**Kick-off memo: monitoring helicopter**

Our field crews check flight-monitoring coverage at low level. Hired aircraft cost too much and come late, so we'll build our own: an electric unmanned helicopter with an equipment pod under its belly. We need 20 a year, and our own people will repair them.

What it must do:
- Carry our transceiver at all times: 200 x 170 x 56 mm, 1.8 kg, four M4 threads on 170 x 144 mm, 44.4 V, 60 W. Its antenna must not be boxed in by metal.
- Carry a further 5 kg payload, up to 180 x 120 x 100 mm, close under the rotor's axis.
- Weigh 25 kg ready to fly, without that payload.
- Run on 44.4 V, draw no more than 4.8 kW in a loaded hover, and hover loaded for 12 minutes with a fifth of the charge left.
- Keep the rotor within 2.7 m, for our usual landing spots. With the main blades off, it must fit a van space 3.3 m long and 0.85 m wide.
- Take a level landing at 1.4 m/s, fully loaded, without lasting set. Keep 130 mm between pod and ground.
- Stay steerable down to the ground if the motor or the main batteries fail.
- Work from 0 to 40 °C, in dust and wet grass, and get home through a passing shower.
- Let the crew change batteries and reach the flight electronics without tools.

Parts and labour should stay under 18,000 euros each. Our workshop is a small machining and sheet-metal shop. It has no composite lay-up, and twenty a year won't pay for moulds.

---

**What the hover costs**

Weight comes first. Without laminates, the frame and boom will be aluminium and the shells sintered nylon. My mass estimate then comes to about 28.7 kg before payload, not 25. I'll come back to that, but I size everything for 34 kg, or 334 N.

A 2.4 m rotor sweeps 4.52 m², so the downwash is √(334 / (2 × 1.225 × 4.52)) = 5.5 m/s. That is 1.8 kW ideal, and about 2.1 kW with normal losses. Two blades of 100 mm chord at 1,300 rpm have a tip speed of 163 m/s, and their drag takes about 1.9 kW. With the tail, I allow 31 N m at the mast: 31 × 136 rad/s = 4.2 kW, or 4.8 kW from the batteries at 88%. A rotor at the 2.7 m limit, with the same tip speed, saves 0.23 kW of downwash and adds 0.24 kW of drag. It gains nothing and needs a longer boom, so 2.4 m stays.

The electronics take about 0.1 kW more, which would make 4.9 at 1,300 rpm. So the governor holds 1,250: 1.9 × (1 − (1,250 / 1,300)³) / 0.88 saves 0.24 kW and leaves 4.66, for 8% less tail thrust. The parts are still sized for 1,300.

Two 12-cell, 16 Ah batteries hold 1.42 kWh. Four fifths of that at 4.66 kW lasts 14.6 minutes; one battery would last seven. They sit on trays beside the frame, with their centres 70 mm ahead of the mast to balance the tail. The rear of each battery case stays empty but for the leads, because anything more there would cost mass and balance. The transceiver helps too, 490 mm ahead of the mast.

**Steering after the motor stops**

A small motor at the tail would be the simplest tail drive, but it dies with the main batteries. I drive the tail rotor from the mast instead, on the rotor's side of a sprag clutch. In a descent without power, the main rotor keeps the tail turning. A backup battery feeds the servos and the autopilot, and a Hall pickup reads the mast's own speed.

The motor gives 330 rpm/V, so 14,650 rpm unloaded. One stage of 12 to 105 teeth asks for 11,375 rpm, which leaves voltage for control. The motor is good for 6 kW continuously. At the mast the drive gives 38 N m rated and 48 peak, against 31 in a loaded hover. The big gear is acetal: steel would weigh over five times as much and want an oil-tight case. In the hover its teeth carry 31 / 0.105 = 295 N, about 15 MPa at the root with module 2 and a 22 mm face. The centres are 0.4 mm wide of nominal, to leave room for warm plastic. The clutch is rated at 50 N m, a thin margin over the peak, so the speed controller's current limit must be set to hold that peak.

The tail rotor is 540 mm across and 1,650 mm behind the mast, which leaves 180 mm between the two discs. A 52-tooth acetal gear drives a 12-tooth steel one, both with 18 mm of face, and two mitre pairs in greased cases carry the drive to the tail at 5,630 rpm. The torque tube is 11.9 x 0.9 mm aluminium. Held only at its ends it would whirl near 900 rpm. Three bearers, 375 mm apart, raise that to about 13,000, less whatever their O-rings give. Sliding hexagon couplings let boom and tube grow without loading the bearings.

**Wooden blades and 7.4 kN**

Moulded blades are ruled out, and solid aluminium is six times as dense as spruce. So the blades are routed spruce with bonded 7075 root plates. Spruce alone balances too far back and invites flutter, so a tungsten rod, 4.8 x 550 mm, goes into the nose. Wood and rod together make 0.40 kg m, and × 136² that is 7.4 kN of pull per blade.

The pull leaves through about 2,600 mm² of glue on each of two plates (1.4 MPa), then a 10 mm bolt in double shear (47 MPa). A thrust bearing in the grip passes it, with about 0.4 kN from the grip itself, to an M8 screw in the spindle's end, at 7,800 / 36.6 = 213 MPa. The outer radial bearing has 1 mm of relief behind it, so it can't take the pull from the thrust bearing. One spindle joins both grips through the hub, in rubber dampers, and the two pulls cancel in it.

Three servos tilt and lift the swashplate. I estimate 1.6 N m of feathering moment per blade at 15° of pitch. On 50 mm arms, two blades make about 64 N. Shared by three servos on 28 mm horns, that is 0.6 N m each, against 1.5 continuous and 4.5 peak. The tail servo's 2 N m on a 16 mm horn pushes 125 N through a guided rod.

**A frame from sheet and blocks**

Two 2 mm aluminium side plates stand 80 mm apart. A folded box frame would put gear alignment at the mercy of the bends. Here milled blocks hold the bearings, and dowels place them: a round hole at the rear and a slot in front, so two dowels never fight. Spacers, decks, pod hangers and boom saddles are made to the same 80 mm.

The pod is a folded sheet box with nylon ends. The antenna hangs in the plastic nose. A plate under the mast closes a 200 x 140 mm hatch and carries the payload on rows of holes. Rubber mounts would bring the pod's own frequency down towards the rotor's 20.8 Hz, so it is screwed hard to two hangers.

The landing gear's two hoops are also its springs. In 7075-T6 tube, 20 x 2 mm, each leg yields at about 500 × 464 / 325 = 714 N. With some 32 mm of give, four legs store 45 J. In 6061-T6 they would store about 14 J. 7075 can't be welded, so the hoops are bonded and pinned on spigots, and only the spigots are welded to the 6061 skids.

Canopy, boom shells and fairings are sintered nylon, 1 to 1.5 mm thick, filled and painted. The canopy is cut at x = 100, which makes four prints about 600 mm long. Its front halves are latched hoods that slide forward 140 mm past the battery fairings and come off. Motor, servos, bearings, mitre gears and electronics are bought, all but the servo power board.

**Putting it together**

The blocks, gears and mast go together first, then one side plate, the cross members and decks, and the second plate. Swashplate and head follow. The boom arrives complete and is clamped. Then come landing gear, pod, the canopy's rear halves, batteries, hoods and blades. The decks take clinch nuts, since no spanner reaches inside. Heavy leads run from sockets in the canopy to a distribution block, and troughs keep leads off the tail's gear. The bare servo power board lies on the lower deck, out of the vents' drip.

**Check against the memo**

- 25 kg without payload: missed, at about 28.7 kg. Aluminium explains little of the 3.7 kg excess: bought carbon plate and tube would save under 1 kg; half the battery saves 4, but leaves seven minutes. Will the buyer take 28.7?
- Transceiver and 5 kg payload: met for size. The pod is 197 mm wide and 132 mm high inside, and the hatch passes the payload box. The floor's strength under them in a 1.4 m/s landing isn't shown and has to be calculated. Antenna clear of metal: met, as it hangs 28 mm clear of the sheet box's front end. The payload plate has three pairs of rows of holes, 40, 80 and 120 mm apart, as the outer pair alone would miss the threads under a box 120 mm wide. A box whose threads fall between the holes needs a foot plate.
- 44.4 V: met. 4.8 kW: not shown, as 4.66 is only 3% under it and rests on estimated drag and losses. The motor is calculated at 4.8 − 0.24 = 4.56 at the governor's 1,250 rpm, and the electronics add about 0.1; to be tested.
- 12 minutes: 14.6 calculated; to be tested with the power.
- Rotor within 2.7 m: met, 2.4 m.
- Van: met, 2.98 m long with the probe's cover and streamer on, and 738 mm over the skids.
- Landing at 1.4 m/s: 33 J, plus 11 J if the rotor carries nothing, against 45 J. Too close to call; to be tested, and a lasting set would call for hoops with a thicker wall. Harder landings bend the hoops.
- 130 mm under the pod: met, 149 mm under the hatch's screw heads, less about 4 mm of sag when loaded.
- Steering without power: provided for; to be tested.
- Temperature, dust and shower: to be tested. The autopilot and speed controller lie partly under open vents and aren't specified as sealed, so they first need sealed cases or a drip cover.
- Access without tools: met for the batteries, the upper deck and the receiver, by latches, straps and plugs. The receiver stands on the port side plate beside the motor, under a hood; further back, the canopy's screwed rear half would cover it. Partly missed for the lower deck, which is reached only through the side plates' windows. Quarter-turn fasteners must let the upper deck lift off. How they lock in its 1 mm flange, and how the deck gets past the frame spacer over its rear end, has to be worked out.
- 18,000 euros: not costed; parts and labour have to be priced. Laser-cut plates, printed shells and wooden blades serve it, as none needs a mould.

Other weak spots: a stripped tail gear stops the tail rotor and lets the helicopter spin. Full tail pitch puts about 500 N on the acetal one. With 12 mm of face that would be some 39 MPa, where I'd allow 32 for long; 18 mm makes it 39 × 12 / 18 = 26 MPa. That leaves out heat, so the gear also needs an endurance run at 40 °C. The blades' flutter margin needs a guarded whirl test before any flight.

The model that follows doesn't have the lift-off deck yet. Next:

1. Free the upper deck.
2. Get the buyer's answer on weight.
3. Measure the rotor's power at 1,250 rpm.

All three hold up release, and so do the open sums, changes and tests above.

design.py (build123d, millimetres) builds the pieces and their assembly, and ends with product, the parts list, where each made piece names the folder of its shop programs. Its other words: bodies: what moves as one, the first standing still; joins: how the copies of a body hold; joints: a tree, each at 0 in the pose drawn; loops: pins that close a linkage; couples: gears, screws, belts and cables; cables: drawn only; order: each copy with the way it comes from, and how far; show: about six seconds of the product at work; bends: pressed aside as the other moves; yearly: how many are made in a year; spec: the ratings, loads, sizes and flows of such a product; drives: what moves each axis; tools: tool points with their payload; balances: it walks, flies, swims or balances. Part 1 of 4:

FILE: design.py
"""Electric unmanned helicopter with side packs and a belly pod.

It is laid out in the airframe's axes: X forward, Y to port, Z up, the origin under the mast. It stands with its nose to -y.
"""
from contextlib import contextmanager
from functools import cache
from itertools import pairwise
from math import acos, asin, atan, atan2, cos, degrees, hypot, pi, radians, sin, sqrt, tan

from build123d import *


X, Y, Z = Vector(1, 0, 0), Vector(0, 1, 0), Vector(0, 0, 1)
CUT = Mode.SUBTRACT
SIDES = (1, -1)  # port, starboard
PITCH = {3: 0.5, 4: 0.7, 5: 0.8, 8: 1.25}  # metric coarse threads
CLEAR = {3: 3.4, 4: 4.5, 5: 5.5}  # their clearance holes
LEAD_IN = 0.5
CLINCH_HOLE = {3: 4.2, 4: 5.4}  # for self-clinching nuts
TIGHT, SLIP = 0.01, 0.02  # a journal's oversize in a pressed ring (k5); its undersize in a ring that slides on or is bonded (g6)
DOWEL = (3, 10)
HEADING = -90  # from the airframe's axes to the floor's


# ---------------------------------------------------------------- features

def at(origin, z=Z, x=None):
    """The place whose own Z (and X) point that way."""
    return Location(Plane(origin=origin, z_dir=z, x_dir=x) if x is not None else Plane(origin=origin, z_dir=z))


def world(v):
    return tuple(round(u, 6) for u in Vector(v).rotate(Axis.Z, HEADING))


def polar(r, angle, z=0):
    return Vector(r * cos(radians(angle)), r * sin(radians(angle)), z)


def side_plane(y):
    """Sketch in x and z; it is extruded toward -Y."""
    return Plane(origin=(0, y, 0), x_dir=X, z_dir=-Y)


def outline(points, radius=0):
    """A polygon; a corner (u, v, r) has a radius of its own."""
    if sum(a[0] * b[1] - a[1] * b[0] for a, b in zip(points, [*points[1:], points[0]])) < 0:
        points = points[::-1]
    with BuildSketch() as sketch:
        Polygon(*[p[:2] for p in points], align=None)
        for p in points:
            if r := p[2] if len(p) > 2 else radius:
                fillet(sketch.vertices().sort_by_distance((p[0], p[1], 0))[0], r)
    return sketch.sketch


def oblong(u0, u1, v0, v1, radius=0):
    return outline([(u0, v0), (u1, v0), (u1, v1), (u0, v1)], radius)


def pad(plane, sketch, height, mode=Mode.ADD):
    extrude(plane * sketch, height, dir=plane.z_dir, mode=mode)


def block(x0, x1, y0, y1, z0, z1, radius=0, mode=Mode.ADD):
    pad(Plane.XY.offset(min(z0, z1)), oblong(x0, x1, y0, y1, radius), abs(z1 - z0), mode)


def boss(start, way, d, length, mode=Mode.ADD):
    with Locations(at(start, way)):
        Cylinder(d / 2, length, align=(Align.CENTER, Align.CENTER, Align.MIN), mode=mode)


def hole(start, way, d, depth):
    boss(start, way, d, depth, CUT)


def holes(starts, way, d, depth):
    with Locations(*[at(start, way) for start in starts]):
        Cylinder(d / 2, depth, align=(Align.CENTER, Align.CENTER, Align.MIN), mode=CUT)


def tapped(starts, way, d, depth):
    """Blind threads, drilled three pitches deeper."""
    holes(starts, way, d, depth)
    holes(starts, way, round(d - PITCH[d], 1), depth + 3 * PITCH[d])


def seat(start, way, d, depth):
    """A bore with a lead-in."""
    hole(start, way, d, depth)
    with Locations(at(start, way)):
        Cone(d / 2 + LEAD_IN, d / 2, LEAD_IN, align=(Align.CENTER, Align.CENTER, Align.MIN), mode=CUT)


def spin(profile, mode=Mode.ADD):
    """Turns a profile of (radius, z) about Z."""
    revolve(Plane.XZ * outline(profile), Axis.Z, mode=mode)


def turned(profile):
    with BuildPart() as part:
        spin(profile)
    return part.part


def ring_profile(bore, d, z0, z1):
    return [(bore / 2, z0), (d / 2, z0), (d / 2, z1), (bore / 2, z1)]


def shaft_profile(steps, bore=0):
    """Steps of (diameter, from, to), with a lead-in at both ends."""
    points = [(d / 2, z) for d, z0, z1 in steps for z in (z0, z1)]
    (r0, z0), (r1, z1) = points[0], points[-1]
    return [(bore / 2, z0), (r0 - LEAD_IN, z0), (r0, z0 + LEAD_IN), *points[1:-1], (r1, z1 - LEAD_IN), (r1 - LEAD_IN, z1), (bore / 2, z1)]


def mirrored(shape):
    with BuildPart() as part:
        add(mirror(shape, Plane.XZ, mode=Mode.PRIVATE))
    return part.part


def between(rows, x):
    """The row at x, on curves that pass through the given rows without overshooting them."""
    k = max(i for i in range(len(rows) - 1) if rows[i][0] <= x or i == 0)
    rate = lambda i: [(b - a) / (rows[i + 1][0] - rows[i][0]) for a, b in zip(rows[i], rows[i + 1])]
    slope = lambda i: [2 * p * q / (p + q) if p * q > 0 else 0 for p, q in zip(rate(max(i - 1, 0)), rate(min(i, len(rows) - 2)))]
    h = rows[k + 1][0] - rows[k][0]
    t = (x - rows[k][0]) / h
    return [(1 + 2 * t) * (1 - t) ** 2 * a + t * (1 - t) ** 2 * h * p + t * t * (3 - 2 * t) * b + t * t * (t - 1) * h * q
            for a, b, p, q in zip(rows[k], rows[k + 1], slope(k), slope(k + 1))]


def skin_points(corners, share=0.22):
    """Points and tangents of the closed B-spline that rounds each corner of a polygon over a share of its sides."""
    net = [p + (q - p) * share for k, p in enumerate(corners) for q in (corners[k - 1], corners[(k + 1) % len(corners)])]
    after = net[1:] + net[:1]
    return [(net[k - 1] + p * 4 + after[k]) / 6 for k, p in enumerate(net)], [(q - net[k - 1]) / 2 for k, q in enumerate(after)]


def skin_wire(corners_at, x, wall=0):
    """The section at x, anticlockwise in y and z, in two splines. A wall moves it inward, further where the skin slopes along X."""
    points, tangents = skin_points(corners_at(x))
    behind, ahead = (skin_points(corners_at(x + step))[0] for step in (-0.5, 0.5))
    normals = [X.cross(t).normalized() for t in tangents]
    points = [p + n * wall * min(hypot(1, (a - b).dot(n)), 3.5) for p, n, a, b in zip(points, normals, ahead, behind)]
    n = len(points)
    spans = ([k % n for k in range(1, n // 2 + 3)], [k % n for k in range(n // 2 + 2, n + 2)])
    return Wire([Edge.make_spline([points[k] for k in span], [tangents[span[0]], tangents[span[-1]]], parameters=list(range(len(span))), scale=False) for span in spans])


def skin(corners_at, stations, wall=0):
    return Solid.make_loft([skin_wire(corners_at, x, wall) for x in stations])


# ---------------------------------------------------------------- canopy
CANOPY_WALL = 1.5
CANOPY_TAIL, CANOPY_NOSE = -498, 699
# Each half is two prints
# The rear ones are screwed to posts. The front ones are hoods on three pins each: unlatched, they slide forward past the packs' noses and come off without tools
CANOPY_JOINT, HOOD_SLIDE, HOOD_PINS, HOOD_LATCH = 100, 140, [(-62, 340), (-145, 480), (-62, 653)], (-92, 333)
CANOPY_FORMERS = (231, 447)  # between the vents
CANOPY_ROWS = [
    # x, crown z; then y, z of: valley, shoulder, chine, blister root, blister edge, lower side; y, z of the floor's corner
    (-498, 546, 22, 543, 40, 531, 48, 505, 48, 450, 48, 430, 47, 406, 30, 390),
    (-440, 574, 28, 564, 58, 540, 76, 514, 78, 450, 78, 426, 76, 392, 48, 374),
    (-390, 592, 32, 576, 82, 548, 112, 526, 114, 448, 114, 422, 110, 378, 78, 358),
    (-330, 610, 38, 586, 100, 564, 141, 534, 142, 445, 142, 418, 139, 362, 104, 344),
    (-250, 631, 46, 600, 110, 596, 149, 535, 149, 440, 149, 414, 148, 356, 120, 336),
    (-160, 655, 54, 618, 120, 632, 150, 535, 150, 440, 150, 414, 149, 356, 124, 335),
    (-90, 672, 58, 640, 98, 602, 150, 535, 150, 440, 150, 414, 149, 356, 124, 335),
    (-10, 667, 60, 654, 110, 634, 150, 535, 150, 440, 150, 414, 149, 356, 124, 335),
    (100, 657, 62, 659, 118, 646, 150, 540, 150, 440, 150, 414, 149, 356, 124, 335),
    (180, 650, 62, 647, 124, 638, 151, 548, 151, 438, 151, 414, 149, 356, 124, 335),
    (245, 640, 62, 636, 128, 626, 152, 546, 152, 436, 152, 414, 150, 356, 124, 335),
    (310, 625, 62, 620, 131, 610, 155, 534, 153, 432, 180, 418, 172, 358, 128, 335),
    (380, 605, 62, 599, 132, 588, 158, 514, 155, 430, 179, 416, 168, 358, 130, 335),
    (445, 582, 62, 576, 132, 564, 159, 495, 157, 430, 170, 412, 159, 358, 128, 335),
    (510, 555, 66, 545, 131, 540, 157, 472, 156, 428, 155, 408, 147, 358, 120, 336),
    (580, 518, 70, 499, 124, 510, 151, 450, 148, 422, 144, 402, 131, 360, 102, 338),
    (635, 484, 70, 460, 116, 476, 141, 436, 135, 414, 128, 396, 112, 360, 78, 340),
    (665, 462, 62, 442, 100, 451, 122, 428, 115, 412, 106, 396, 84, 364, 48, 346),
    (683, 447, 44, 435, 68, 434, 82, 424, 77, 412, 68, 402, 48, 387, 26, 375),
    (693, 437, 25, 431, 39, 428, 47, 421, 45, 412, 39, 404, 28, 397, 15, 392),
    (699, 426, 8, 424, 12, 421, 15, 416, 15, 411, 13, 406, 9, 403, 5, 401)]
CANOPY_STATIONS = [*range(CANOPY_TAIL, 640, 18), 650, 661, 670, 677, 683, 688, 692, 696, CANOPY_NOSE]
MAST_OPENING = 156
VENT_FRONT, VENT_PITCH, VENT_LENGTH, VENTS, VENT_Y, VENT_SWEEP = 508, 72, 42, 5, (21, 100), 6
BELLY_OPENING = (-262, 352, 47)
POSTS, POST_END, POST_SEAT = [(-235, 468), (77, 468)], 141, 146  # x, z of the canopy posts
PROBE_Z, PROBE_D, PROBE_WALL, PROBE_X = 412, 10, 3, (566, 1040)
LATCHES = [(603, 1), (310, 1), (116, 1), (-100, 1), (-302, 1), (-440, 1), (686, -1)]  # x, on the crown or under the chin
LATCH_HOLES = 9
LAMP_AT, LAMP_WAY = Vector(-8, -122, 610), Vector(0, -4, 3).normalized()
LEAD_X, LEAD_Z, LEAD_PORT, PORT_Y, SOCKET_SCREW = (-115, 20), 490, 16, (144.5, 151.5), 13  # the sockets for the packs' plugs
ARMING_AT = Vector(-62, -PORT_Y[1], 512)
CHIN_NOTCH = (646, 684, 18, 356)


def canopy_corners(x):
    row = between(CANOPY_ROWS, x)
    port = [Vector(x, row[k], row[k + 1]) for k in range(14, 1, -2)]
    return [Vector(x, 0, row[15]), *port, Vector(x, 0, row[1]), *[Vector(x, -p.Y, p.Z) for p in port[::-1]]]


def latch_place(x, up):
    """On the seam, with Z out of the skin and X along it."""
    def seam(u):
        points = skin_points(canopy_corners(u))[0]
        k = len(points) // 2 if up > 0 else 0
        return Vector(u, 0, points[k].Z + (points[k].Z - points[k + 2].Z) * 0.02)
    along = (seam(x + 3) - seam(x - 3)).normalized()
    normal = along.cross(Y) * up
    return at(seam(x) + normal * 2, normal, along)


@cache
def canopy_half():
    """The starboard half."""
    with BuildPart() as part:
        add(skin(canopy_corners, CANOPY_STATIONS))
        block(-600, 800, 0, 300, 200, 800, mode=CUT)
        add(skin(canopy_corners, [CANOPY_TAIL - 1, *CANOPY_STATIONS[1:-2], CANOPY_NOSE - 4], CANOPY_WALL), mode=CUT)
        hole((0, 0, 600), Z, MAST_OPENING, 100)
        block(*BELLY_OPENING[:2], -BELLY_OPENING[2], 20, 320, 345, 10, CUT)
        for k in range(VENTS):
            x, (inner, outer) = VENT_FRONT - k * VENT_PITCH, VENT_Y
            vent = outline([(x, -inner), (x - VENT_SWEEP, -outer), (x - VENT_SWEEP - VENT_LENGTH, -outer), (x - VENT_LENGTH, -inner)], 5)
            pad(Plane.XY.offset(510), vent, 170, CUT)
        block(*CHIN_NOTCH[:2], -CHIN_NOTCH[2], 5, 320, CHIN_NOTCH[3], mode=CUT)
        block(CHIN_NOTCH[0] - HOOD_SLIDE, CHIN_NOTCH[0] + 1, -CHIN_NOTCH[2], 5, 320, 348, mode=CUT)  # passes the camera
        hole((CANOPY_NOSE - 12, 0, PROBE_Z), X, PROBE_D + 3, 20)
        for x, z in POSTS:
            boss((x, -POST_END, z), -Y, 16, 8.5 if x > 0 else 7.5)
            hole((x, -POST_END, z), -Y, CLEAR[4], 15)
            hole((x, -POST_SEAT, z), -Y, 9, 10)
        for x in LEAD_X:
            pad(side_plane(-PORT_Y[0]), oblong(x - 17, x + 17, LEAD_Z - 11, LEAD_Z + 11, 8), PORT_Y[1] - PORT_Y[0])
            hole((x, -PORT_Y[0], LEAD_Z), -Y, LEAD_PORT, 10)
            holes([(x + s * SOCKET_SCREW, -PORT_Y[0], LEAD_Z) for s in SIDES], -Y, 1.7, 10)
        for latch in LATCHES:
            seat_ = Plane(latch_place(*latch))
            spot = seat_.origin - Y * LATCH_HOLES
            boss(spot, -seat_.z_dir, 9, 8)
            hole(spot, -seat_.z_dir, 1.7, 9)
        boss(LAMP_AT, -LAMP_WAY, 42, 14)
        hole(LAMP_AT - LAMP_WAY * 3, -LAMP_WAY, 38, 14)
        hole(LAMP_AT, -LAMP_WAY, 12, 5)
    return part.part


def canopy_part(way):
    """What lies ahead of (1) or behind (-1) the joint, with its flange, pin seats and formers."""
    with BuildPart() as flange:
        for x in (CANOPY_JOINT, *(CANOPY_FORMERS if way > 0 else ())):
            stations = (x, x + 2 * way)
            add(skin(canopy_corners, stations, CANOPY_WALL / 2))
            add(skin(canopy_corners, stations, 7), mode=CUT)
        block(0, BELLY_OPENING[1], -BELLY_OPENING[2] - 2, 300, 200, 400, mode=CUT)
        block(0, CANOPY_NOSE, -1, 300, 200, 800, mode=CUT)
    with BuildPart() as part:
        add(canopy_half())
        block(CANOPY_JOINT, CANOPY_JOINT - way * 700, -300, 100, 200, 800, mode=CUT)
        add(flange.part)
        for y, z in HOOD_PINS:
            boss((CANOPY_JOINT, y, z), X * way, 8.5, 7)
            hole((CANOPY_JOINT, y, z), X * way, DOWEL[0] + (0.3 if way > 0 else 0.1), 7 if way > 0 else DOWEL[1] / 2)
        boss((CANOPY_JOINT + way * LATCH_HOLES, *HOOD_LATCH), Z, 9, 8)
        hole((CANOPY_JOINT + way * LATCH_HOLES, *HOOD_LATCH), Z, 1.7, 9)
    return part.part


def make_canopy_front_starboard():
    return canopy_part(1)


def make_canopy_front_port():
    return mirrored(canopy_part(1))


@cache
def make_canopy_rear_starboard():
    with BuildPart() as part:
        add(canopy_part(-1))
        x, y, z = ARMING_AT
        pad(side_plane(y + 8), oblong(x - 21, x + 21, z - 13, z + 13, 4), 8)
        pad(side_plane(y + 12), oblong(x - 11.2, x + 11.2, z - 9.2, z + 9.2), 14, CUT)
        holes([ARMING_AT + X * 16 * s for s in SIDES], Y, 1.7, 9)
    return part.part


def make_canopy_rear_port():
    """The avionics switch sits opposite the arming plug"""
    return mirrored(make_canopy_rear_starboard())


# ---------------------------------------------------------------- boom shells and fin
BOOM_Z, BOOM_D, BOOM_WALL = 452, 40, 1
SHELL_WALL, FIN_WALL = 1, 1.2
SHELL_ROWS = [(-480, 40, 397, 532), (-950, 34, 403, 508), (-1520, 30, 408, 486), (-1590, 30, 408, 486)]  # x, half width, bottom, top
BAND, BAND_PROUD = 100, 1.5
GNSS_X, GNSS_Z, GNSS_D = -1220, 514, 76
ROD_ANTENNA_AT = Vector(-1025, 0, 400)
LEAD_HOLE = (17.5, 426)
# The pushrod is guided at the bulkheads and between them: its longest span, 310, buckles at 430 N, and the servo stalls at 125
ROD_GUIDES, GUIDE_LENGTH, GUIDE_PLAY, ROD_SWING = (-745, -1262), 5, 0.25, (0.8, 2.5)  # the swing is the rear end's sideways and the front end's downward
WHIP_AT, WHIP_WAY = Vector(-720, 33, 405), Vector(0, 3, -2).normalized()
FIN_UPPER = [(482, -1526, 62, 14), (513, -1545, 58, 13), (634, -1624, 42, 8)]  # z, leading edge, chord, thickness
FIN_LOWER = [(412, -1523, 64, 16), (398, -1529, 72, 16), (380, -1539, 94, 16), (126, -1652, 44, 9)]
FIN_BLISTER = [(0, 486.5), (26, 486.5, 8), (52, 497, 2.5), (30, 507, 30), (0, 509)]  # radius, z of the aerial blister at the fin's root
FIN_BLISTER_X = -1570
FIN_WEB_X = -1560  # a web ties the fins' roots to the boom tube


def shell_size(x):
    a, b = next((a, b) for a, b in zip(SHELL_ROWS, SHELL_ROWS[1:]) if x >= b[0] or b is SHELL_ROWS[-1])
    return [u + (v - u) * (x - a[0]) / (b[0] - a[0]) for u, v in zip(a[1:], b[1:])]


def shell_section(x, wall=0):
    """A box with bevelled, rounded corners."""
    half, low, high = shell_size(x)
    bevel = 0.45 * half - 0.6 * wall
    half, low, high = half - wall, low + wall, high - wall
    port = [(half - bevel, low), (half, low + bevel), (half, high - bevel), (half - bevel, high)]
    return Plane.YZ.offset(x) * outline(port + [(-y, z) for y, z in port[::-1]], 10 - wall)


def shell_body(x0, x1, wall=0, mode=Mode.ADD):
    loft([shell_section(x0, wall), shell_section(x1, wall)], ruled=True, mode=mode)


def fin_section(z, nose, chord, thick, wall=0):
    with BuildSketch() as sketch:
        with Locations((nose - chord / 2, 0)):
            Ellipse(chord / 2 - 4 * wall, thick / 2 - wall)
    return Plane.XY.offset(z) * sketch.sketch


def pushrod_guide(x, way):
    """A rib on the shell's floor, with an eye that is oval only as far as the rod swings there."""
    rod, front, r = pushrod_at(x), (x - PUSHROD_REAR.X) / (PUSHROD_FRONT.X - PUSHROD_REAR.X), PUSHROD_TUBE[0] / 2 + GUIDE_PLAY
    plane = Plane.YZ.offset(min(x, x + way * GUIDE_LENGTH))
    pad(plane, oblong(rod.Y - r - 2.5, rod.Y + r + 2, shell_size(x)[1] + SHELL_WALL / 2, rod.Z + r + 2), GUIDE_LENGTH)
    pad(plane, oblong(rod.Y - r - ROD_SWING[0] * (1 - front), rod.Y + r, rod.Z - r - ROD_SWING[1] * front, rod.Z + r, r - 0.1), GUIDE_LENGTH, CUT)


def shell_bulkhead(x, way):
    """A web with a collar that is bonded to the boom tube; it guides the pushrod and passes the aerial leads"""
    loft([shell_section(x, SHELL_WALL / 2), shell_section(x + way * 1.5, SHELL_WALL / 2)], ruled=True)
    boss((x, 0, BOOM_Z), X * way, BOOM_D + 3.4, 12)
    hole((x - way, 0, BOOM_Z), X * way, BOOM_D + 0.3, 14)
    pushrod_guide(x, way)
    holes([(x - 2, s * LEAD_HOLE[0], LEAD_HOLE[1]) for s in SIDES], X, 9, 4)


def make_boom_shell_front():
    x0, x1 = SHELL_ROWS[0][0], SHELL_ROWS[1][0]
    with BuildPart() as part:
        shell_body(x0, x1)
        for s in SIDES:
            spot, way = whip(s)
            boss(spot, -way, 16, 6)
        shell_body(x0, x1, SHELL_WALL, CUT)
        shell_bulkhead(x0, -1)
        shell_bulkhead(x1, 1)
        pushrod_guide(ROD_GUIDES[0], 1)
        for s in SIDES:
            spot, way = whip(s)
            hole(spot, -way, 6.2, 9)
    return part.part


def whip(side):
    return Vector(WHIP_AT.X, WHIP_AT.Y * side, WHIP_AT.Z), Vector(0, WHIP_WAY.Y * side, WHIP_WAY.Z)


def make_boom_shell_rear():
    x0, x1 = SHELL_ROWS[1][0], SHELL_ROWS[2][0]
    with BuildPart() as part:
        shell_body(x0, x1)
        shell_body(x0, x0 - BAND, -BAND_PROUD)
        boss((GNSS_X, 0, GNSS_Z), -Z, GNSS_D - 6, 2)
        with Locations((GNSS_X, 0, GNSS_Z - 2)):
            Cone(19, GNSS_D / 2 - 3, 20, align=(Align.CENTER, Align.CENTER, Align.MAX))
        with Locations((GNSS_X, 0, GNSS_Z - 2)):
            Cone(15, GNSS_D / 2 - 6, 21, align=(Align.CENTER, Align.CENTER, Align.MAX), mode=CUT)
        boss(ROD_ANTENNA_AT, Z, 30, 7)
        shell_body(x0, x1, SHELL_WALL, CUT)
        shell_bulkhead(x0, -1)
        shell_bulkhead(x1, 1)
        pushrod_guide(ROD_GUIDES[1], 1)
        hole((GNSS_X, 0, GNSS_Z), -Z, 10.2, 4)
        hole(ROD_ANTENNA_AT, Z, 10.2, 9)
        pad(side_plane(40), oblong(x0 - BAND + 18, x0 - 16, BOOM_Z - 18, BOOM_Z + 16, 14), 80, CUT)  # a window on the boom tube
    return part.part


def make_fin():
    """The boom's last shell with both fins, hollow and drained at their tips."""
    x0, x1 = SHELL_ROWS[2][0], SHELL_ROWS[3][0]
    with BuildPart() as blister:
        spin(FIN_BLISTER)
        spin([(0, 488), (26, 488), (47, 497, 1.5), (29, 505.4), (0, 507.5)], CUT)
    with BuildPart() as web:
        shell_body(x0, x1, FIN_WALL / 2)
        loft([fin_section(*row, FIN_WALL / 2) for row in FIN_LOWER[:3]], ruled=True)
        block(FIN_WEB_X - 1, FIN_WEB_X + 1, -BOOM_D, BOOM_D, 0, 2 * BOOM_Z, mode=Mode.INTERSECT)
        hole((FIN_WEB_X - 2, 0, BOOM_Z), X, BOOM_D + 0.3, 4)
        hole(pushrod_at(FIN_WEB_X - 2), X, 10, 4)
    with BuildPart() as part:
        shell_body(x0, x1)
        with Locations((FIN_BLISTER_X, 0, -1)):
            add(blister.part)
        for rows in (FIN_UPPER, FIN_LOWER):
            loft([fin_section(*row) for row in rows], ruled=True)
            loft([fin_section(*row, FIN_WALL) for row in rows], ruled=True, mode=CUT)
        shell_body(x0, x1 - 5, FIN_WALL, CUT)
        holes([(FIN_BLISTER_X, s * 12, 480) for s in SIDES], Z, 6, 12)
        shell_bulkhead(x0, -1)
        add(web.part)
    return part.part


# ---------------------------------------------------------------- side packs
PACK_X, PACK_Y, PACK_WIDTH, PACK_TOP = (-282, 90), 220, 130, 478
TRAY_Z, TRAY_T, TRAY_LIP, TRAY_WIDTH, TRAY_X = 335, 1, 16, 134, (-310, 90)
STRAPS, STRAP_WIDTH = (-205, -10), 25
# Each pack is a case over a battery that lies forward, to balance the tail. The straps pull two of the case's formers down on it, and it stands between
# a third and a stop in the nose
BATTERY_SIZE, BATTERY_AT, PAD_T = (190, 78, 120), Vector(70, 213, 346), 10
BATTERY_STRAP_X, BATTERY_STRAP_WIDTH, BATTERY_STRAP_Y, BEARER_Y = 56, 40, (164, 264), (166, 262)
COVER_WALL, FORMER_T, LEAD_Y, PLUG_PULL = 1, 2, 167, 15
BATTERY_HEEL, HEADROOM = BATTERY_AT.X - BATTERY_SIZE[0] / 2, PACK_TOP - BATTERY_AT.Z - BATTERY_SIZE[2]
COVER_FORMERS = {PACK_X[0] + 1: (7, 7), STRAPS[0]: (16, 16), -140: (7, 7), BATTERY_HEEL - 1: (7, 45), STRAPS[1]: (7, HEADROOM), PACK_X[1] - 1: (7, HEADROOM)}  # x: depth at the sides and on top
FAIRING_WALL, FAIRING_X = 1.5, (92, 232)
FAIRING_ROWS = [(92, 290, 152, 336, 483), (135, 288, 152, 336, 482), (170, 270, 153, 343, 483), (200, 238, 154, 355, 480),
                (220, 206, 155, 366, 470), (229, 184, 157, 378, 455), (232, 174, 161, 394, 440)]  # x, outer y, inner y, bottom, top
FAIRING_STATIONS = [92, 106, 120, 134, 148, 162, 175, 187, 198, 208, 216, 222, 227, 230, 232]
FAIRING_SCREWS = [(108, 205), (108, 250), (153, 205)]
PACK_CAP_X, PACK_CAP_SCREWS = (-310, -283), [(-297, -40), (-297, 40)]


def fairing_corners(x):
    _, outer, inner, low, high = between(FAIRING_ROWS, x)
    round_ = 0.06 + 0.2 * ((x - FAIRING_X[0]) / (FAIRING_X[1] - FAIRING_X[0])) ** 2
    dy, dz = (outer - inner) * round_, (high - low) * round_
    return [Vector(x, y, z) for y, z in ((inner + dy, low), (outer - dy / 2, low), (outer, low + dz / 2), (outer, high - dz), (outer - dy, high),
                                         (inner + dy, high), (inner, high - dz), (inner, low + dz))]


def make_pack_nose_port():
    with BuildPart() as part:
        add(skin(fairing_corners, FAIRING_STATIONS))
        add(skin(fairing_corners, [FAIRING_X[0] - 1, *FAIRING_STATIONS[1:-2], FAIRING_X[1] - 3], FAIRING_WALL), mode=CUT)
        for x, y in FAIRING_SCREWS:
            boss((x, y, TRAY_Z), Z, 10, 10)
            hole((x, y, TRAY_Z), Z, 2.2, 8)
        block(FAIRING_X[0] + 4, 160, 186, 254, BATTERY_AT.Z - 2, BATTERY_AT.Z, 6)  # the battery's shelf
        with BuildPart():
            toe = BATTERY_HEEL + BATTERY_SIZE[0]
            add(skin(fairing_corners, (toe, toe + FORMER_T), FAIRING_WALL / 2))
            pad(Plane.YZ.offset(toe), oblong(168, 240, 362, 455, 12), FORMER_T, CUT)
        block(FAIRING_X[0] + 18, 162, TRAY_SADDLE_Y - 5, TRAY_SADDLE_Y + 5, 330, 343, 4, CUT)  # room for the saddle's screws
    return part.part


def make_pack_nose_starboard():
    return mirrored(make_pack_nose_port())


def make_pack_cap():
    """Built about the pack's middle plane."""
    (x0, x1), half, low, high = PACK_CAP_X, PACK_WIDTH / 2, TRAY_Z + TRAY_T, PACK_TOP + 4
    with BuildPart() as part:
        pad(Plane.YZ.offset(x0), outline([(-half, low, 3), (half, low, 3), (half, high, 9), (-half, high, 9)]), x1 - x0)
        fillet(part.faces().sort_by(Axis.X)[0].edges(), 2.5)
        pad(Plane.YZ.offset(x0 + 1.5), oblong(-half + 1.5, half - 1.5, low + 1.5, high - 1.5, 7.5), x1 - x0, CUT)
        for x, y in PACK_CAP_SCREWS:
            boss((x, y, low), Z, 10, 10)
            hole((x, y, low), Z, 2.2, 10)
    return part.part


def make_pack_cover_port():
    """Open below, with a former under each strap and a slot for each plug."""
    (x0, x1), half, floor = PACK_X, PACK_WIDTH / 2, TRAY_Z + TRAY_T
    arch = lambda side, top: outline([(PACK_Y - half + side, floor - side), (PACK_Y + half - side, floor - side),
                                      *[(PACK_Y + s * (half - side), PACK_TOP - top, max(6 - side, 4)) for s in SIDES]])
    with BuildPart() as part:
        pad(Plane.YZ.offset(x0), arch(0, 0), x1 - x0)
        for a, b in pairwise(COVER_FORMERS):
            pad(Plane.YZ.offset(a + FORMER_T / 2), arch(COVER_WALL, COVER_WALL), b - a - FORMER_T, CUT)
        for x, depths in COVER_FORMERS.items():
            pad(Plane.YZ.offset(x - FORMER_T / 2), arch(*depths), FORMER_T, CUT)
        for x in LEAD_X:
            block(x - 7, x + 7, PACK_Y - half - 10, LEAD_Y + PLUG_PULL + 7, PACK_TOP - 10, PACK_TOP, 6, CUT)
        block(x0, x1, PACK_Y - half, PACK_Y - half + 2, floor, floor + 1, mode=CUT)  # clear of the tray's bends
        block(x0, x1, PACK_Y + half - 2, PACK_Y + half, floor, floor + 1, mode=CUT)
    return part.part


def make_pack_cover_starboard():
    return mirrored(make_pack_cover_port())


def channel(x0, x1, width, flange, t):
    """Bent sheet along X: its web lies on z = 0 and both flanges stand up; the inner radius is 2."""
    half = width / 2
    pad(Plane.YZ.offset(x0), outline([(-half, flange), (-half, 0, BEND_R + t), (half, 0, BEND_R + t), (half, flange), (half - t, flange),
                                      (half - t, t, BEND_R), (t - half, t, BEND_R), (t - half, flange)]), x1 - x0)


def flange_holes(spots, width, d):
    """At x, z through both flanges."""
    holes([(x, -width / 2, z) for x, z in spots], Y, d, width)


def pack_tray(side):
    with BuildPart() as part:
        channel(*TRAY_X, TRAY_WIDTH, TRAY_LIP, TRAY_T)
        holes([(x, side * (y - PACK_Y), 0) for x, y in TRAY_SCREWS + tray_saddle_screws(-LEG_X)], Z, CLEAR[4], TRAY_T)
        holes([(x, y, 0) for x, y in PACK_CAP_SCREWS], Z, CLEAR[3], TRAY_T)
        for x0, x1 in ((-275, -165), (-108, -35)):
            block(x0, x1, -42, 42, 0, TRAY_T, 12, CUT)
        for y in BATTERY_STRAP_Y:
            reach, v = BATTERY_STRAP_WIDTH / 2 + 2, side * (y - PACK_Y)
            block(BATTERY_STRAP_X - reach, BATTERY_STRAP_X + reach, v - 2, v + 2, 0, TRAY_T, 1.5, CUT)
    return part.part


def make_pack_tray_port():
    return pack_tray(1)


def make_pack_tray_starboard():
    return pack_tray(-1)


def tray_saddle_screws(x):
    return [(x + s * SADDLE_SCREW, TRAY_SADDLE_Y) for s in SIDES]


def make_tray_bearer():
    """Lies on both hoops' saddles and carries tray and nose"""
    edge, lug = BEARER_Y[0], TRAY_SADDLE_Y - 6
    with BuildPart() as part:
        pad(Plane.XY, outline([(-222, edge), (-165, edge), (-158, lug), (-112, lug), (-105, edge), (105, edge), (112, lug), (160, lug), (160, 215), (135, BEARER_Y[1]), (-222, BEARER_Y[1])], 6), BEARER_T)
        for x0, x1, y0, y1 in ((-212, -162, 178, 252), (-152, -118, 192, 240), (-108, 4, 178, 252), (24, 96, 180, 250)):
            block(x0, x1, y0, y1, 0, BEARER_T, 12, CUT)
        holes([(x, y, 0) for s in SIDES for x, y in tray_saddle_screws(s * LEG_X)], Z, CLEAR[4], BEARER_T)
        holes([(x, y, 0) for x, y in TRAY_SCREWS], Z, CLEAR[4], BEARER_T)
        holes([(x, y, 0) for x, y in FAIRING_SCREWS], Z, CLEAR[3], BEARER_T)
    return part.part


BEND_R, BEARER_T = 2, 3
TRAY_SCREWS = [(-135, 252), (14, 174), (14, 254)]

# ---------------------------------------------------------------- pod
POD_X, POD_Z, POD_HALF, POD_SIDE_T = (-525, 615), (153, 287), 100, 0.5
POD_T, POD_FLANGE, POD_ROW, PILOT = 1, 21, 13, 2.2
POD_WIDTH = 2 * (POD_HALF - POD_SIDE_T)
POD_SCREWS = [579 - 66 * k for k in range(17)]
POD_CLOSE_SCREWS = [249 - 22 * k for k in range(18) if k % 3]  # the closer row under the mast
POD_CAP_SCREWS = (POD_X[0] + 12, POD_X[1] - 12)
POD_TIPS, POD_ROUND, POD_CORNER, POD_BLUNT, POD_WALL, POD_SPIGOT = (-640, 773), 66, 82, 9, 1.2, 20
HANGERS, HANGER_Y = (-235, 325), 31  # the pod is screwed hard to the frame, which keeps its modes well above the rotor's speed
BULKHEAD_SCREW, BULKHEAD_T = (10, 85), 1.5
BULKHEADS = [x - BULKHEAD_SCREW[0] for x in HANGERS]  # the hangers' screws go through their flanges
PAYLOAD_X, PAYLOAD_SIZE, PAYLOAD_HOLES = 490, (200, 170, 56), (85, 72)  # of the transceiver
POD_LEADS, POD_LEAD_HOLE, POD_SOCKET_X = [(228, 0), (285, 15)], 12, 196  # power and data; the payload's socket
HATCH, HATCH_LAP, HATCH_T = (100, 70), 15, 1.5  # half sizes of the opening under the mast; its plate carries the payload
HATCH_SCREWS = [(x, s * (HATCH[1] + 8)) for x in (-90, 0, 90) for s in SIDES]
HATCH_PATTERN = [(x, s * y) for x in (-80, -40, 0, 40, 80) for y in (20, 40, 60) for s in SIDES]
POD_NOSE_SCREW = Vector(648, 0, POD_Z[1])
POD_ANTENNA_BOSS, POD_ANTENNA = 3, (10, 80)  # the transceiver's antenna hangs on that screw, in the plastic nose
END_PLATE, END_PLATE_PITCH = (22, 26, 1), 14  # the small plates at the corners of each side


def pod_channel(screws):
    channel(*POD_X, POD_WIDTH, POD_FLANGE, POD_T)
    flange_holes([(x, POD_ROW) for x in screws], POD_WIDTH, PILOT)
    flange_holes([(x, POD_ROW) for x in POD_CAP_SCREWS], POD_WIDTH, CLEAR[3])
    holes([(x + BULKHEAD_SCREW[0], s * BULKHEAD_SCREW[1], 0) for x in BULKHEADS for s in SIDES], Z, CLEAR[3], POD_T)


def make_pod_top():
    with BuildPart() as part:
        pod_channel(POD_SCREWS + POD_CLOSE_SCREWS)
        holes([(x, s * HANGER_Y, 0) for x in HANGERS for s in SIDES], Z, CLEAR[4], POD_T)
        holes([(x, -y, 0) for x, y in POD_LEADS], Z, POD_LEAD_HOLE, POD_T)
        hole((POD_SOCKET_X, 0, 0), Z, LEAD_PORT, POD_T)
        holes([(POD_SOCKET_X, s * SOCKET_SCREW, 0) for s in SIDES], Z, CLEAR[3], POD_T)
        for x0, x1 in ((-88, 88), (-440, -265)):
            block(x0, x1, -72, 72, 0, POD_T, 15, CUT)  # under the belly
        for x in (LEG_X, -LEG_X):
            block(x - 32, x + 32, -50, 50, 0, POD_T, 10, CUT)  # room for the gear's clamps, and the pod's air
    return part.part


def payload_screws():
    return [(PAYLOAD_X + a * PAYLOAD_HOLES[0], b * PAYLOAD_HOLES[1]) for a in SIDES for b in SIDES]


def make_pod_floor():
    with BuildPart() as part:
        pod_channel(POD_SCREWS)
        holes([(x, y, 0) for x, y in payload_screws()], Z, CLEAR[4], POD_T)
        block(-HATCH[0], HATCH[0], -HATCH[1], HATCH[1], 0, POD_T, 8, CUT)
        holes([(x, y, 0) for x, y in HATCH_SCREWS], Z, CLINCH_HOLE[4], POD_T)
    return part.part


def make_payload_plate():
    length, width = (half + HATCH_LAP for half in HATCH)
    with BuildPart() as part:
        block(-length, length, -width, width, 0, HATCH_T, 12)
        holes([(x, y, 0) for x, y in HATCH_SCREWS + HATCH_PATTERN], Z, CLEAR[4], HATCH_T)
    return part.part


def make_pod_end_plate():
    length, height, t = END_PLATE
    with BuildPart() as part:
        block(-length / 2, length / 2, -height / 2, height / 2, 0, t, 3)
        holes([(0, s * END_PLATE_PITCH / 2, 0) for s in SIDES], Z, CLEAR[3], t)
    return part.part


def pod_side_screws():
    return [(x, POD_Z[0] + POD_ROW) for x in POD_SCREWS] + [(x, POD_Z[1] - POD_ROW) for x in POD_SCREWS + POD_CLOSE_SCREWS]


def pod_cap_screws(x):
    return [(x, z + s * (POD_ROW + k * END_PLATE_PITCH)) for z, s in zip(POD_Z, SIDES) for k in (0, 1)]


def make_pod_side():
    """Flat: its y is the airframe's Z."""
    with BuildPart() as part:
        block(*POD_X, *POD_Z, 0, POD_SIDE_T, 1)
        holes([(x, z, 0) for x, z in pod_side_screws() + [p for x in POD_CAP_SCREWS for p in pod_cap_screws(x)]], Z, CLEAR[3], POD_SIDE_T)
    return part.part


def make_pod_bulkhead():
    height = POD_Z[1] - POD_Z[0] - 2 * POD_T
    with BuildPart() as part:
        channel(-92, 92, height, 18, BULKHEAD_T)
        flange_holes([(s * BULKHEAD_SCREW[1], BULKHEAD_SCREW[0]) for s in SIDES], height, CLINCH_HOLE[3])
        flange_holes([(s * HANGER_Y, BULKHEAD_SCREW[0]) for s in SIDES], height, CLEAR[4])
        block(-78, 78, -48, 48, 0, BULKHEAD_T, 20, CUT)
    return part.part


def pod_spigot(x, way, screw_x):
    """Reaches into the pod's channels, with a pad for each screw."""
    half, low, high = POD_WIDTH / 2 - POD_T, POD_Z[0] + POD_T + 0.3, POD_Z[1] - POD_T - 0.3
    pad(Plane.YZ.offset(min(x, x - way * 2)), oblong(-POD_HALF + 0.6, POD_HALF - 0.6, POD_Z[0] + 0.6, POD_Z[1] - 0.6), 2)
    start = min(x, x + way * POD_SPIGOT)
    pad(Plane.YZ.offset(start), oblong(-half + 0.1, half - 0.1, low, high, 3), POD_SPIGOT)
    pad(Plane.YZ.offset(start - 4), oblong(-half + 1.6, half - 1.6, low + 1.5, high - 1.5, 2), POD_SPIGOT + 8, CUT)
    for s in SIDES:
        for u, z in pod_cap_screws(screw_x):
            proud = POD_T if low + POD_FLANGE < z < high - POD_FLANGE else 0
            boss((u, s * (half - 8), z), Y * s, 9, 7.8 + proud)
            hole((u, s * (half - 9), z), Y * s, PILOT, 11)


def pod_end(seam, tip, screw_x):
    """Half round from the side, with large corners from above."""
    way = 1 if tip > seam else -1
    with BuildPart() as part:
        for wall, mode in ((0, Mode.ADD), (POD_WALL, CUT)):
            low, high, half, end = POD_Z[0] + wall, POD_Z[1] - wall, POD_HALF - wall, tip - way * wall
            with BuildPart(mode=mode):
                pad(side_plane(POD_HALF + 1), outline([(seam, low), (seam, high), (end, high, POD_ROUND - wall), (end, low, POD_ROUND - wall)]), 2 * POD_HALF + 2)
                end += way * POD_BLUNT
                pad(Plane.XY, outline([(seam, -half), (seam, half), (end, half, POD_CORNER - wall), (end, -half, POD_CORNER - wall)]), POD_Z[1] + 1, Mode.INTERSECT)
        pod_spigot(seam, -way, screw_x)
    return part.part


def make_pod_nose():
    shell = pod_end(POD_X[1], POD_TIPS[1], POD_CAP_SCREWS[1])
    with BuildPart() as part:
        add(shell)
        boss(POD_NOSE_SCREW, -Z, 24, POD_ANTENNA_BOSS)
        hole(POD_NOSE_SCREW, -Z, CLEAR[3], POD_ANTENNA_BOSS)
    return part.part


def make_pod_cap():
    return pod_end(POD_X[0], POD_TIPS[0], POD_CAP_SCREWS[0])


# ---------------------------------------------------------------- landing gear
# The hoops are the springs: in 7075-T6 they give 32 and store 45 J, which is 1.6 m/s of sink at 34 kg, before they yield.
# That alloy isn't welded, so each leg is bonded and pinned on a spigot that is welded to the skid
LEG_X, LEG_D, LEG_WALL, LEG_BEND = 135, 20, 2, 100  # the knees are as tight as the alloy bends
SKID_Y, SKID_D, SKID_WALL, SKID_BEND = 360, 18, 1.5, 45
HOOP_Z, HOOP_KNEE, HOOP_SHOULDER = 302, (340, 138), 222
SKID_CORNER, SKID_TIP = 279, (301, 68)
SADDLE_SCREW, SADDLE_WIDTH, SADDLE_HEIGHT, EAR_Z, EAR_SCREW, TRAY_SADDLE_Y = 16, 11, 30, 324, 7, 165
SADDLE_GAP, GEAR_CAP = 0.5, 14
SPIGOT_SHOULDER, SPIGOT_PIN, SPIGOT_END = 20, 35, 50  # up the leg from the skid's axis
SKID_SPIGOT = shaft_profile([(LEG_D, 4, SPIGOT_SHOULDER), (LEG_D - 2 * LEG_WALL - 0.1, SPIGOT_SHOULDER, SPIGOT_END)], 12)
LEG_FOOT = Vector(0, SKID_Y, SKID_D / 2)
LEG_WAY = (Vector(0, *HOOP_KNEE) - LEG_FOOT).normalized()
HOOP_HALF = [tuple(LEG_FOOT + LEG_WAY * SPIGOT_SHOULDER)[1:], HOOP_KNEE, (HOOP_SHOULDER, HOOP_Z)]
HOOP_PATH = [Vector(0, -y, z) for y, z in HOOP_HALF] + [Vector(0, y, z) for y, z in HOOP_HALF[::-1]]
SKID_PATH = [Vector(x, 0, z) for x, z in ((-SKID_TIP[0], SKID_TIP[1]), (-SKID_CORNER, SKID_D / 2), (SKID_CORNER, SKID_D / 2), SKID_TIP)]


def bent_tube(path, radius, d, wall):
    with BuildLine() as line:
        FilletPolyline(*path, radius=radius)
    with BuildSketch() as sketch:
        Circle(d / 2)
        Circle(d / 2 - wall, mode=CUT)
    sweep(Plane(path[0], z_dir=path[1] - path[0]) * sketch.sketch, line.wire())


def up_the_leg(side, distance):
    spot = LEG_FOOT + LEG_WAY * distance
    return Vector(0, side * spot.Y, spot.Z)


def make_gear_hoop():
    with BuildPart() as part:
        bent_tube(HOOP_PATH, LEG_BEND, LEG_D, LEG_WALL)
        holes([up_the_leg(s, SPIGOT_PIN) - X * LEG_D for s in SIDES], X, 4, 2 * LEG_D)
    return part.part


def make_skid_spigot():
    with BuildPart() as part:
        spin(SKID_SPIGOT)
        cross_hole(0, SKID_D, 2 * LEG_D, X)  # coped for the skid
        cross_hole(SPIGOT_PIN, 4, LEG_D, X)
    return part.part


def make_skid():
    with BuildPart() as part:
        bent_tube(SKID_PATH, SKID_BEND, SKID_D, SKID_WALL)
    return part.part


def make_gear_saddle():
    """Flat, about the hoop's axis: its y points up. It takes a side frame or a tray bearer."""
    with BuildPart() as part:
        block(-22, 22, 0, SADDLE_HEIGHT, 0, SADDLE_WIDTH)
        hole((0, 0, 0), Z, LEG_D, SADDLE_WIDTH)
        tapped([(s * SADDLE_SCREW, 0, SADDLE_WIDTH / 2) for s in SIDES], Y, 4, 12)
        tapped([(s * SADDLE_SCREW, SADDLE_HEIGHT, SADDLE_WIDTH / 2) for s in SIDES], -Y, 4, 10)
        holes([(s * EAR_SCREW, EAR_Z - HOOP_Z, 0) for s in SIDES], Z, 4, SADDLE_WIDTH)
    return part.part


def clamp_cap(d, screw, width, ear):
    """Half a split clamp, flat, standing on y = the gap."""
    top, end = d / 2 + 4, screw + 6
    half = [(end, SADDLE_GAP), (end, ear)] + ([(screw - 5.5, ear, 3.5), (d / 4, top, 6)] if ear < top else [])
    pad(Plane.XY, outline(half + [(-p[0], *p[1:]) for p in half[::-1]]), width)
    hole((0, 0, 0), Z, d, width)
    holes([(s * screw, 0, width / 2) for s in SIDES], Y, CLEAR[4], top)


def make_gear_cap():
    with BuildPart() as part:
        clamp_cap(LEG_D, SADDLE_SCREW, SADDLE_WIDTH, GEAR_CAP)
    return part.part


# ---------------------------------------------------------------- main drive
MAIN_MODULE, TAKE_OFF_MODULE, MITRE_MODULE, BACKLASH = 2, 2.5, 1.25, 0.12  # the backlash comes off each tooth
PINION_TEETH, MAIN_TEETH, TAKE_OFF_TEETH, COUNTER_TEETH, MITRE_TEETH = 12, 105, 52, 12, 24
PINION_SHIFT, WARM_ROOM = 0.3, 0.4  # the main mesh has 0.5 of backlash cold, and keeps some until the acetal is 80 K warmer
MOTOR_X = MAIN_MODULE * ((PINION_TEETH + MAIN_TEETH) / 2 + PINION_SHIFT) + WARM_ROOM
COUNTER_X = -TAKE_OFF_MODULE * (TAKE_OFF_TEETH + COUNTER_TEETH) / 2 - WARM_ROOM / 2
HUB_Z, ROTOR_AZIMUTH = 730, 8
MAST_D, MAST_BORE, MAST_Z = 20, 13, (350, HUB_Z - 9)
BLOCK_T, BOTTOM_Z, MIDDLE_Z, TOP_Z = 12, 350, 402, 576
MAIN_GEAR_Z, MAIN_GEAR_FACE, MAIN_GEAR_WEB, MAIN_GEAR_RIM, SPRAG_SCREWS, SPRAG_Z, SPRAG_D, SPRAG_WIDTH = 368, 22, 6, 96, 34, 372, 47, 14
MAST_KEY, HUB_KEY = (6, 7.5, 11.5), (3, 22, 25)  # width, inner and outer radius; keyways of the CSK20PP, to DIN 6885
TAKE_OFF_Z, TAKE_OFF_FACE, TAKE_OFF_SCREWS, TAKE_OFF_PIN_Z, TAKE_OFF_TURN = 476, 18, 21, 461, 180 / TAKE_OFF_TEETH
PINION_Z, PINION_PIN_Z, PINION_TURN, COUNTER_PIN_Z = 367, 396, 180 / PINION_TEETH, 498
MITRE_FRONT, MITRE_BACK, MITRE_PIN, MITRE_HUB = 11.3, 24, 20.5, 18
MOTOR_D, MOTOR_HEIGHT, MOTOR_FOOT, MOTOR_SCREWS, MOTOR_PILOT = 72, 90, (64, 18), 15, 20  # motor face: four M4 on a circle of 30, pilot 20, shaft 8
PICKUP_GAP, MAGNET_DEPTH = 2, 2.2
BEARINGS = {"6904": (20, 37, 9), "688": (8, 16, 5), "696": (6, 15, 5), "6800": (10, 19, 5), "6801": (12, 21, 5), "6901": (12, 24, 6), "6001": (12, 28, 8), "6810": (50, 65, 7)}
SEATS = {name: (d - 0.01, width) for name, (_, d, width) in BEARINGS.items()}  # M7, a light press fit on the outer ring
BOND = 0.03  # play of a seat for retaining compound
FOOT_SEAT = (BEARINGS["696"][1] + BOND, BEARINGS["696"][2])  # blind: its bearing is pressed on the shaft's foot first, and bonded in with it
THRUSTS = {"51101": (12, 26, 9), "F8-16M": (8, 16, 5)}
FRAME_HALF, FRAME_T = 40, 2
BLOCK_SCREWS = {BOTTOM_Z: (-8, 8, MOTOR_X - 4), MIDDLE_Z: (COUNTER_X, -8, 8, MOTOR_X - 4), TOP_Z: (-11, 11)}
BLOCK_DOWELS, DOWEL_DEPTH = {BOTTOM_Z: (0, MOTOR_X + 4), MIDDLE_Z: (0, MOTOR_X + 4), TOP_Z: (-4.5, 4.5)}, 7.5
# In each frame a block's rear dowel has a round hole, which places the block, and its front dowel a slot along X, which only levels it
DOWEL_HOLE, DOWEL_FLOAT = DOWEL[0] + SLIP, 0.5
# Both mitre pairs run in grease in closed cases, whose bores and shoulders set the mesh
CASE_HALF, CASE_CAVITY, CASE_NECK, CASE_THROAT, CASE_SCREWS, CARRIER_SEAT = 22.5, 36, 44, 33, 15.5, 28
GEAR_CASE_TOP, GEAR_CASE_SOCKET, GEAR_CASE_PILOT = 23, 48, (40, 2)
GEAR_CASE_SCREWS = [(22, 0), (-17, 17), (-17, -17)]
GUIDE_D, GUIDE_TOP, GUIDE_SCREWS = 25, 678, 23.5
SCISSOR_PIVOT = Vector(-40, 10, TOP_Z + BLOCK_T / 2)  # of the links that keep the fixed ring from turning


def gear_outline(teeth, module, shift):
    """Involute teeth, the first on X; they run a little past the blank's rim."""
    pitch, thick = module * teeth / 2, module * (pi / 2 + 2 * shift * tan(radians(20))) - BACKLASH
    base, root, tip = pitch * cos(radians(20)), pitch + (shift - 1.25) * module, pitch + (shift + 1.05) * module
    involute = lambda r: sqrt(max(r * r / base ** 2 - 1, 0)) - acos(min(base / r, 1))
    half = lambda r: degrees(thick / (2 * pitch) + involute(pitch) - involute(r))
    low = max(root, base)
    radii = [low, (low + tip) / 2, tip]
    edges = []
    for k in range(teeth):
        up, down = ([polar(r, 360 * k / teeth + s * half(r)) for r in radii] for s in (-1, 1))
        feet = [polar(root, 360 * k / teeth - half(low)), polar(root, 360 * k / teeth + half(low)), polar(root, 360 * (k + 1) / teeth - half(low))]
        edges += [Edge.make_three_point_arc(*up), Edge.make_line(up[2], down[2]), Edge.make_three_point_arc(*down[::-1]), Edge.make_line(feet[1], feet[2])]
        if low > root:
            edges += [Edge.make_line(feet[0], up[0]), Edge.make_line(down[0], feet[1])]
    return Face(Wire(edges))


def circle_of(count, r, z, start=0):
    return [polar(r, start + 360 * k / count, z) for k in range(count)]


def cross_hole(z, d, across, way=Y):
    hole(Z * z - way * across / 2, way, d, across)


def tip_radius(teeth, module, shift=0):
    return module * (teeth / 2 + 1 + shift)


def toothed(blank, face, teeth, module, shift=0):
    with BuildPart() as part:
        add(blank)
        with BuildSketch() as gaps:
            Circle(module * teeth)
            add(gear_outline(teeth, module, shift), mode=CUT)
        extrude(gaps.sketch, face, mode=CUT)
    return part.part


MAIN_GEAR_TIP = tip_radius(MAIN_TEETH, MAIN_MODULE)  # its teeth bear 15 MPa in a loaded hover and 23 at peak
MAIN_GEAR = [(28, 0), (MAIN_GEAR_TIP, 0), (MAIN_GEAR_TIP, MAIN_GEAR_FACE), (MAIN_GEAR_RIM, MAIN_GEAR_FACE), (MAIN_GEAR_RIM, MAIN_GEAR_WEB), (28.5, MAIN_GEAR_WEB), (28, MAIN_GEAR_WEB - 0.5)]
# The take-off gear drives only the tail rotor: its teeth pass 50 N in trim at the rated torque, and 500 N for the moment of a full stroke of tail pitch
TAKE_OFF_CUT = (TAKE_OFF_TEETH, TAKE_OFF_MODULE, -PINION_SHIFT)
TAKE_OFF_TIP, TAKE_OFF_WINDOWS = tip_radius(*TAKE_OFF_CUT), (7, 40.5, 27)  # count, radius of their circle, diameter
TAKE_OFF_GEAR = [(15, 0), (TAKE_OFF_TIP, 0), (TAKE_OFF_TIP, TAKE_OFF_FACE), (15.5, TAKE_OFF_FACE), (15, TAKE_OFF_FACE - 0.5)]

def main_gear_blank():
    with BuildPart() as part:
        spin(MAIN_GEAR)
        holes(circle_of(8, 68, 0), Z, 40, MAIN_GEAR_WEB)
        holes(circle_of(6, SPRAG_SCREWS, 0), Z, CLEAR[4], MAIN_GEAR_WEB)
    return part.part


def make_main_gear():
    return toothed(main_gear_blank(), MAIN_GEAR_FACE, MAIN_TEETH, MAIN_MODULE)


SPRAG_HUB = [(21.5, 0), (27.45, 0), (27.95, 0.5), (27.95, 6), (39, 6), (39, 12), (28, 12), (28, 18), (24, 18), (23.48, 17.5), (23.48, 4), (21.5, 4)]  # 0.04 tight on the clutch


def keyway(width, inner, outer, length):
    block(inner, outer, -width / 2, width / 2, 0, length, mode=CUT)


def make_sprag_hub():
    with BuildPart() as part:
        spin(SPRAG_HUB)
        holes(circle_of(6, SPRAG_SCREWS, 6), Z, 4, 6)
        keyway(HUB_KEY[0], 0, HUB_KEY[2], 18)
    return part.part


def take_off_gear_blank():
    count, radius, d = TAKE_OFF_WINDOWS
    with BuildPart() as part:
        spin(TAKE_OFF_GEAR)
        holes(circle_of(count, radius, 0), Z, d, TAKE_OFF_FACE)
        holes(circle_of(4, TAKE_OFF_SCREWS, 0, 45), Z, CLEAR[4], TAKE_OFF_FACE)
    return part.part


def make_take_off_gear():
    return toothed(take_off_gear_blank(), TAKE_OFF_FACE, *TAKE_OFF_CUT)


TAKE_OFF_HUB = [(10.01, -24), (15, -24), (15, -8), (26, -8), (26, 0), (14.95, 0), (14.95, 10.5), (14.45, 11), (10.51, 11), (10.01, 10.5)]


def make_take_off_hub():
    with BuildPart() as part:
        spin(TAKE_OFF_HUB)
        holes(circle_of(4, TAKE_OFF_SCREWS, -8, 45), Z, 4, 8)
        cross_hole(TAKE_OFF_PIN_Z - TAKE_OFF_Z, 4, 32)
    return part.part


def steel_gear_blank(teeth, face, hub, length):
    tip = tip_radius(*teeth)
    return [(4.51, 0), (tip, 0), (tip, face), (hub / 2, face), (hub / 2, length - 0.5), (hub / 2 - 0.5, length), (4.01, length), (4.01, 0.5)]


PINION, COUNTER_GEAR = ((PINION_TEETH, MAIN_MODULE, PINION_SHIFT), 24, 17, 34), ((COUNTER_TEETH, TAKE_OFF_MODULE, PINION_SHIFT), TAKE_OFF_FACE, 16, 27)  # teeth, face, hub, length


def steel_gear(teeth, face, hub, length, pin):
    with BuildPart() as part:
        spin(steel_gear_blank(teeth, face, hub, length))
        cross_hole(pin, 3, hub + 2)
    return toothed(part.part, face, *teeth)


def make_pinion():
    return steel_gear(*PINION, PINION_PIN_Z - PINION_Z)


def make_counter_gear():
    return steel_gear(*COUNTER_GEAR, COUNTER_PIN_Z - TAKE_OFF_Z)


MAST = shaft_profile([(MAST_D - SLIP, *MAST_Z)], MAST_BORE)  # 20 g6: bearings and clutch slide on, with retaining compound
HEAD_BOLT, HEAD_BOLT_D = -27, 6  # under the hub's centre
COLLAR_PIN, COLLAR_R = -8, 17  # under the top bearing; this pin carries the rotor's lift


def round_key(mode):
    width, inner, outer = MAST_KEY
    with BuildSketch() as sketch:
        SlotOverall(SPRAG_WIDTH, width, rotation=90)
    pad(Plane((inner, 0, SPRAG_Z + SPRAG_WIDTH / 2), x_dir=Y, z_dir=X), sketch.sketch, outer - inner, mode)


def make_mast():
    with BuildPart() as part:
        spin(MAST)
        round_key(CUT)
        cross_hole(TAKE_OFF_PIN_Z, 4, 22, polar(1, 90 + TAKE_OFF_TURN))
        cross_hole(TOP_Z + COLLAR_PIN, 4, 22)
        cross_hole(HUB_Z + HEAD_BOLT, HEAD_BOLT_D, 22, polar(1, ROTOR_AZIMUTH))
    return part.part


MAST_SPACER = ring_profile(20.1, 25, BOTTOM_Z + BLOCK_T, SPRAG_Z)
CLUTCH_SPACER = ring_profile(20.1, 25, SPRAG_Z + SPRAG_WIDTH, MIDDLE_Z + BLOCK_T - BEARINGS["6904"][2])
MAST_COLLAR = [(10.51, -14), (COLLAR_R, -14), (COLLAR_R, -2), (12.5, -2), (12.5, 0), (10.01, 0), (10.01, -13.5)]


def make_mast_spacer():
    return turned(MAST_SPACER)


def make_clutch_spacer():
    return turned(CLUTCH_SPACER)


def make_mast_collar():
    with BuildPart() as part:
        spin(MAST_COLLAR)
        cross_hole(COLLAR_PIN, 4, 36)
        for s in SIDES:
            hole((s * COLLAR_R, 0, COLLAR_PIN), -X * s, 4.1, MAGNET_DEPTH)  # for the speed pickup's magnets
    return part.part


COUNTER_FOOT, COUNTER_NECK = MIDDLE_Z + BLOCK_T - GEAR_CASE_PILOT[1], BOOM_Z + GEAR_CASE_TOP - BEARINGS["688"][2]  # its shoulders at both bearings
COUNTER_SHAFT = [(6 + TIGHT / 2, COUNTER_FOOT - 5, COUNTER_FOOT), (8 - SLIP, COUNTER_FOOT, BOOM_Z - MITRE_FRONT), (10, BOOM_Z - MITRE_FRONT, COUNTER_NECK),
                 (8 - SLIP, COUNTER_NECK, TAKE_OFF_Z + COUNTER_GEAR[3])]


def make_counter_shaft():
    with BuildPart() as part:
        spin(shaft_profile(COUNTER_SHAFT))
        for z in (BOOM_Z - MITRE_PIN, COUNTER_PIN_Z):
            cross_hole(z, 3, 10)
    return part.part


def cross_member(half, z):
    """A bearing block from the port half of its outline, dowelled and tapped for both frames."""
    pad(Plane.XY, outline(half + [(p[0], -p[1], *p[2:]) for p in half[::-1]]), BLOCK_T)
    for s in SIDES:
        tapped([(x, s * FRAME_HALF, BLOCK_T / 2) for x in BLOCK_SCREWS[z]], -Y * s, 4, 10)
        holes([(x, s * FRAME_HALF, BLOCK_T / 2) for x in BLOCK_DOWELS[z]], -Y * s, DOWEL[0] - SLIP, DOWEL_DEPTH + 1.5)


def bearing_seat(x, name, from_top, through):
    seat((x, 0, BLOCK_T * from_top), -Z if from_top else Z, *SEATS[name])
    hole((x, 0, 0), Z, through, BLOCK_T)


def arm(x0, x1, y):
    """The corners of a block's arm that reaches from y to the frame."""
    return [(x0, y, 6), (x0, FRAME_HALF), (x1, FRAME_HALF), (x1, y, 6)]


def make_bottom_block():
    with BuildPart() as part:
        cross_member([(-24, 12, 8), *arm(-14, 14, 22), (30, 7, 12), (MOTOR_X - 18, 7, 8), *arm(MOTOR_X - 8.5, MOTOR_X + 8.5, 16), (MOTOR_X + 13, 7, 4)], BOTTOM_Z)
        bearing_seat(0, "6904", True, 31)
        bearing_seat(MOTOR_X, "688", True, 12)
    return part.part
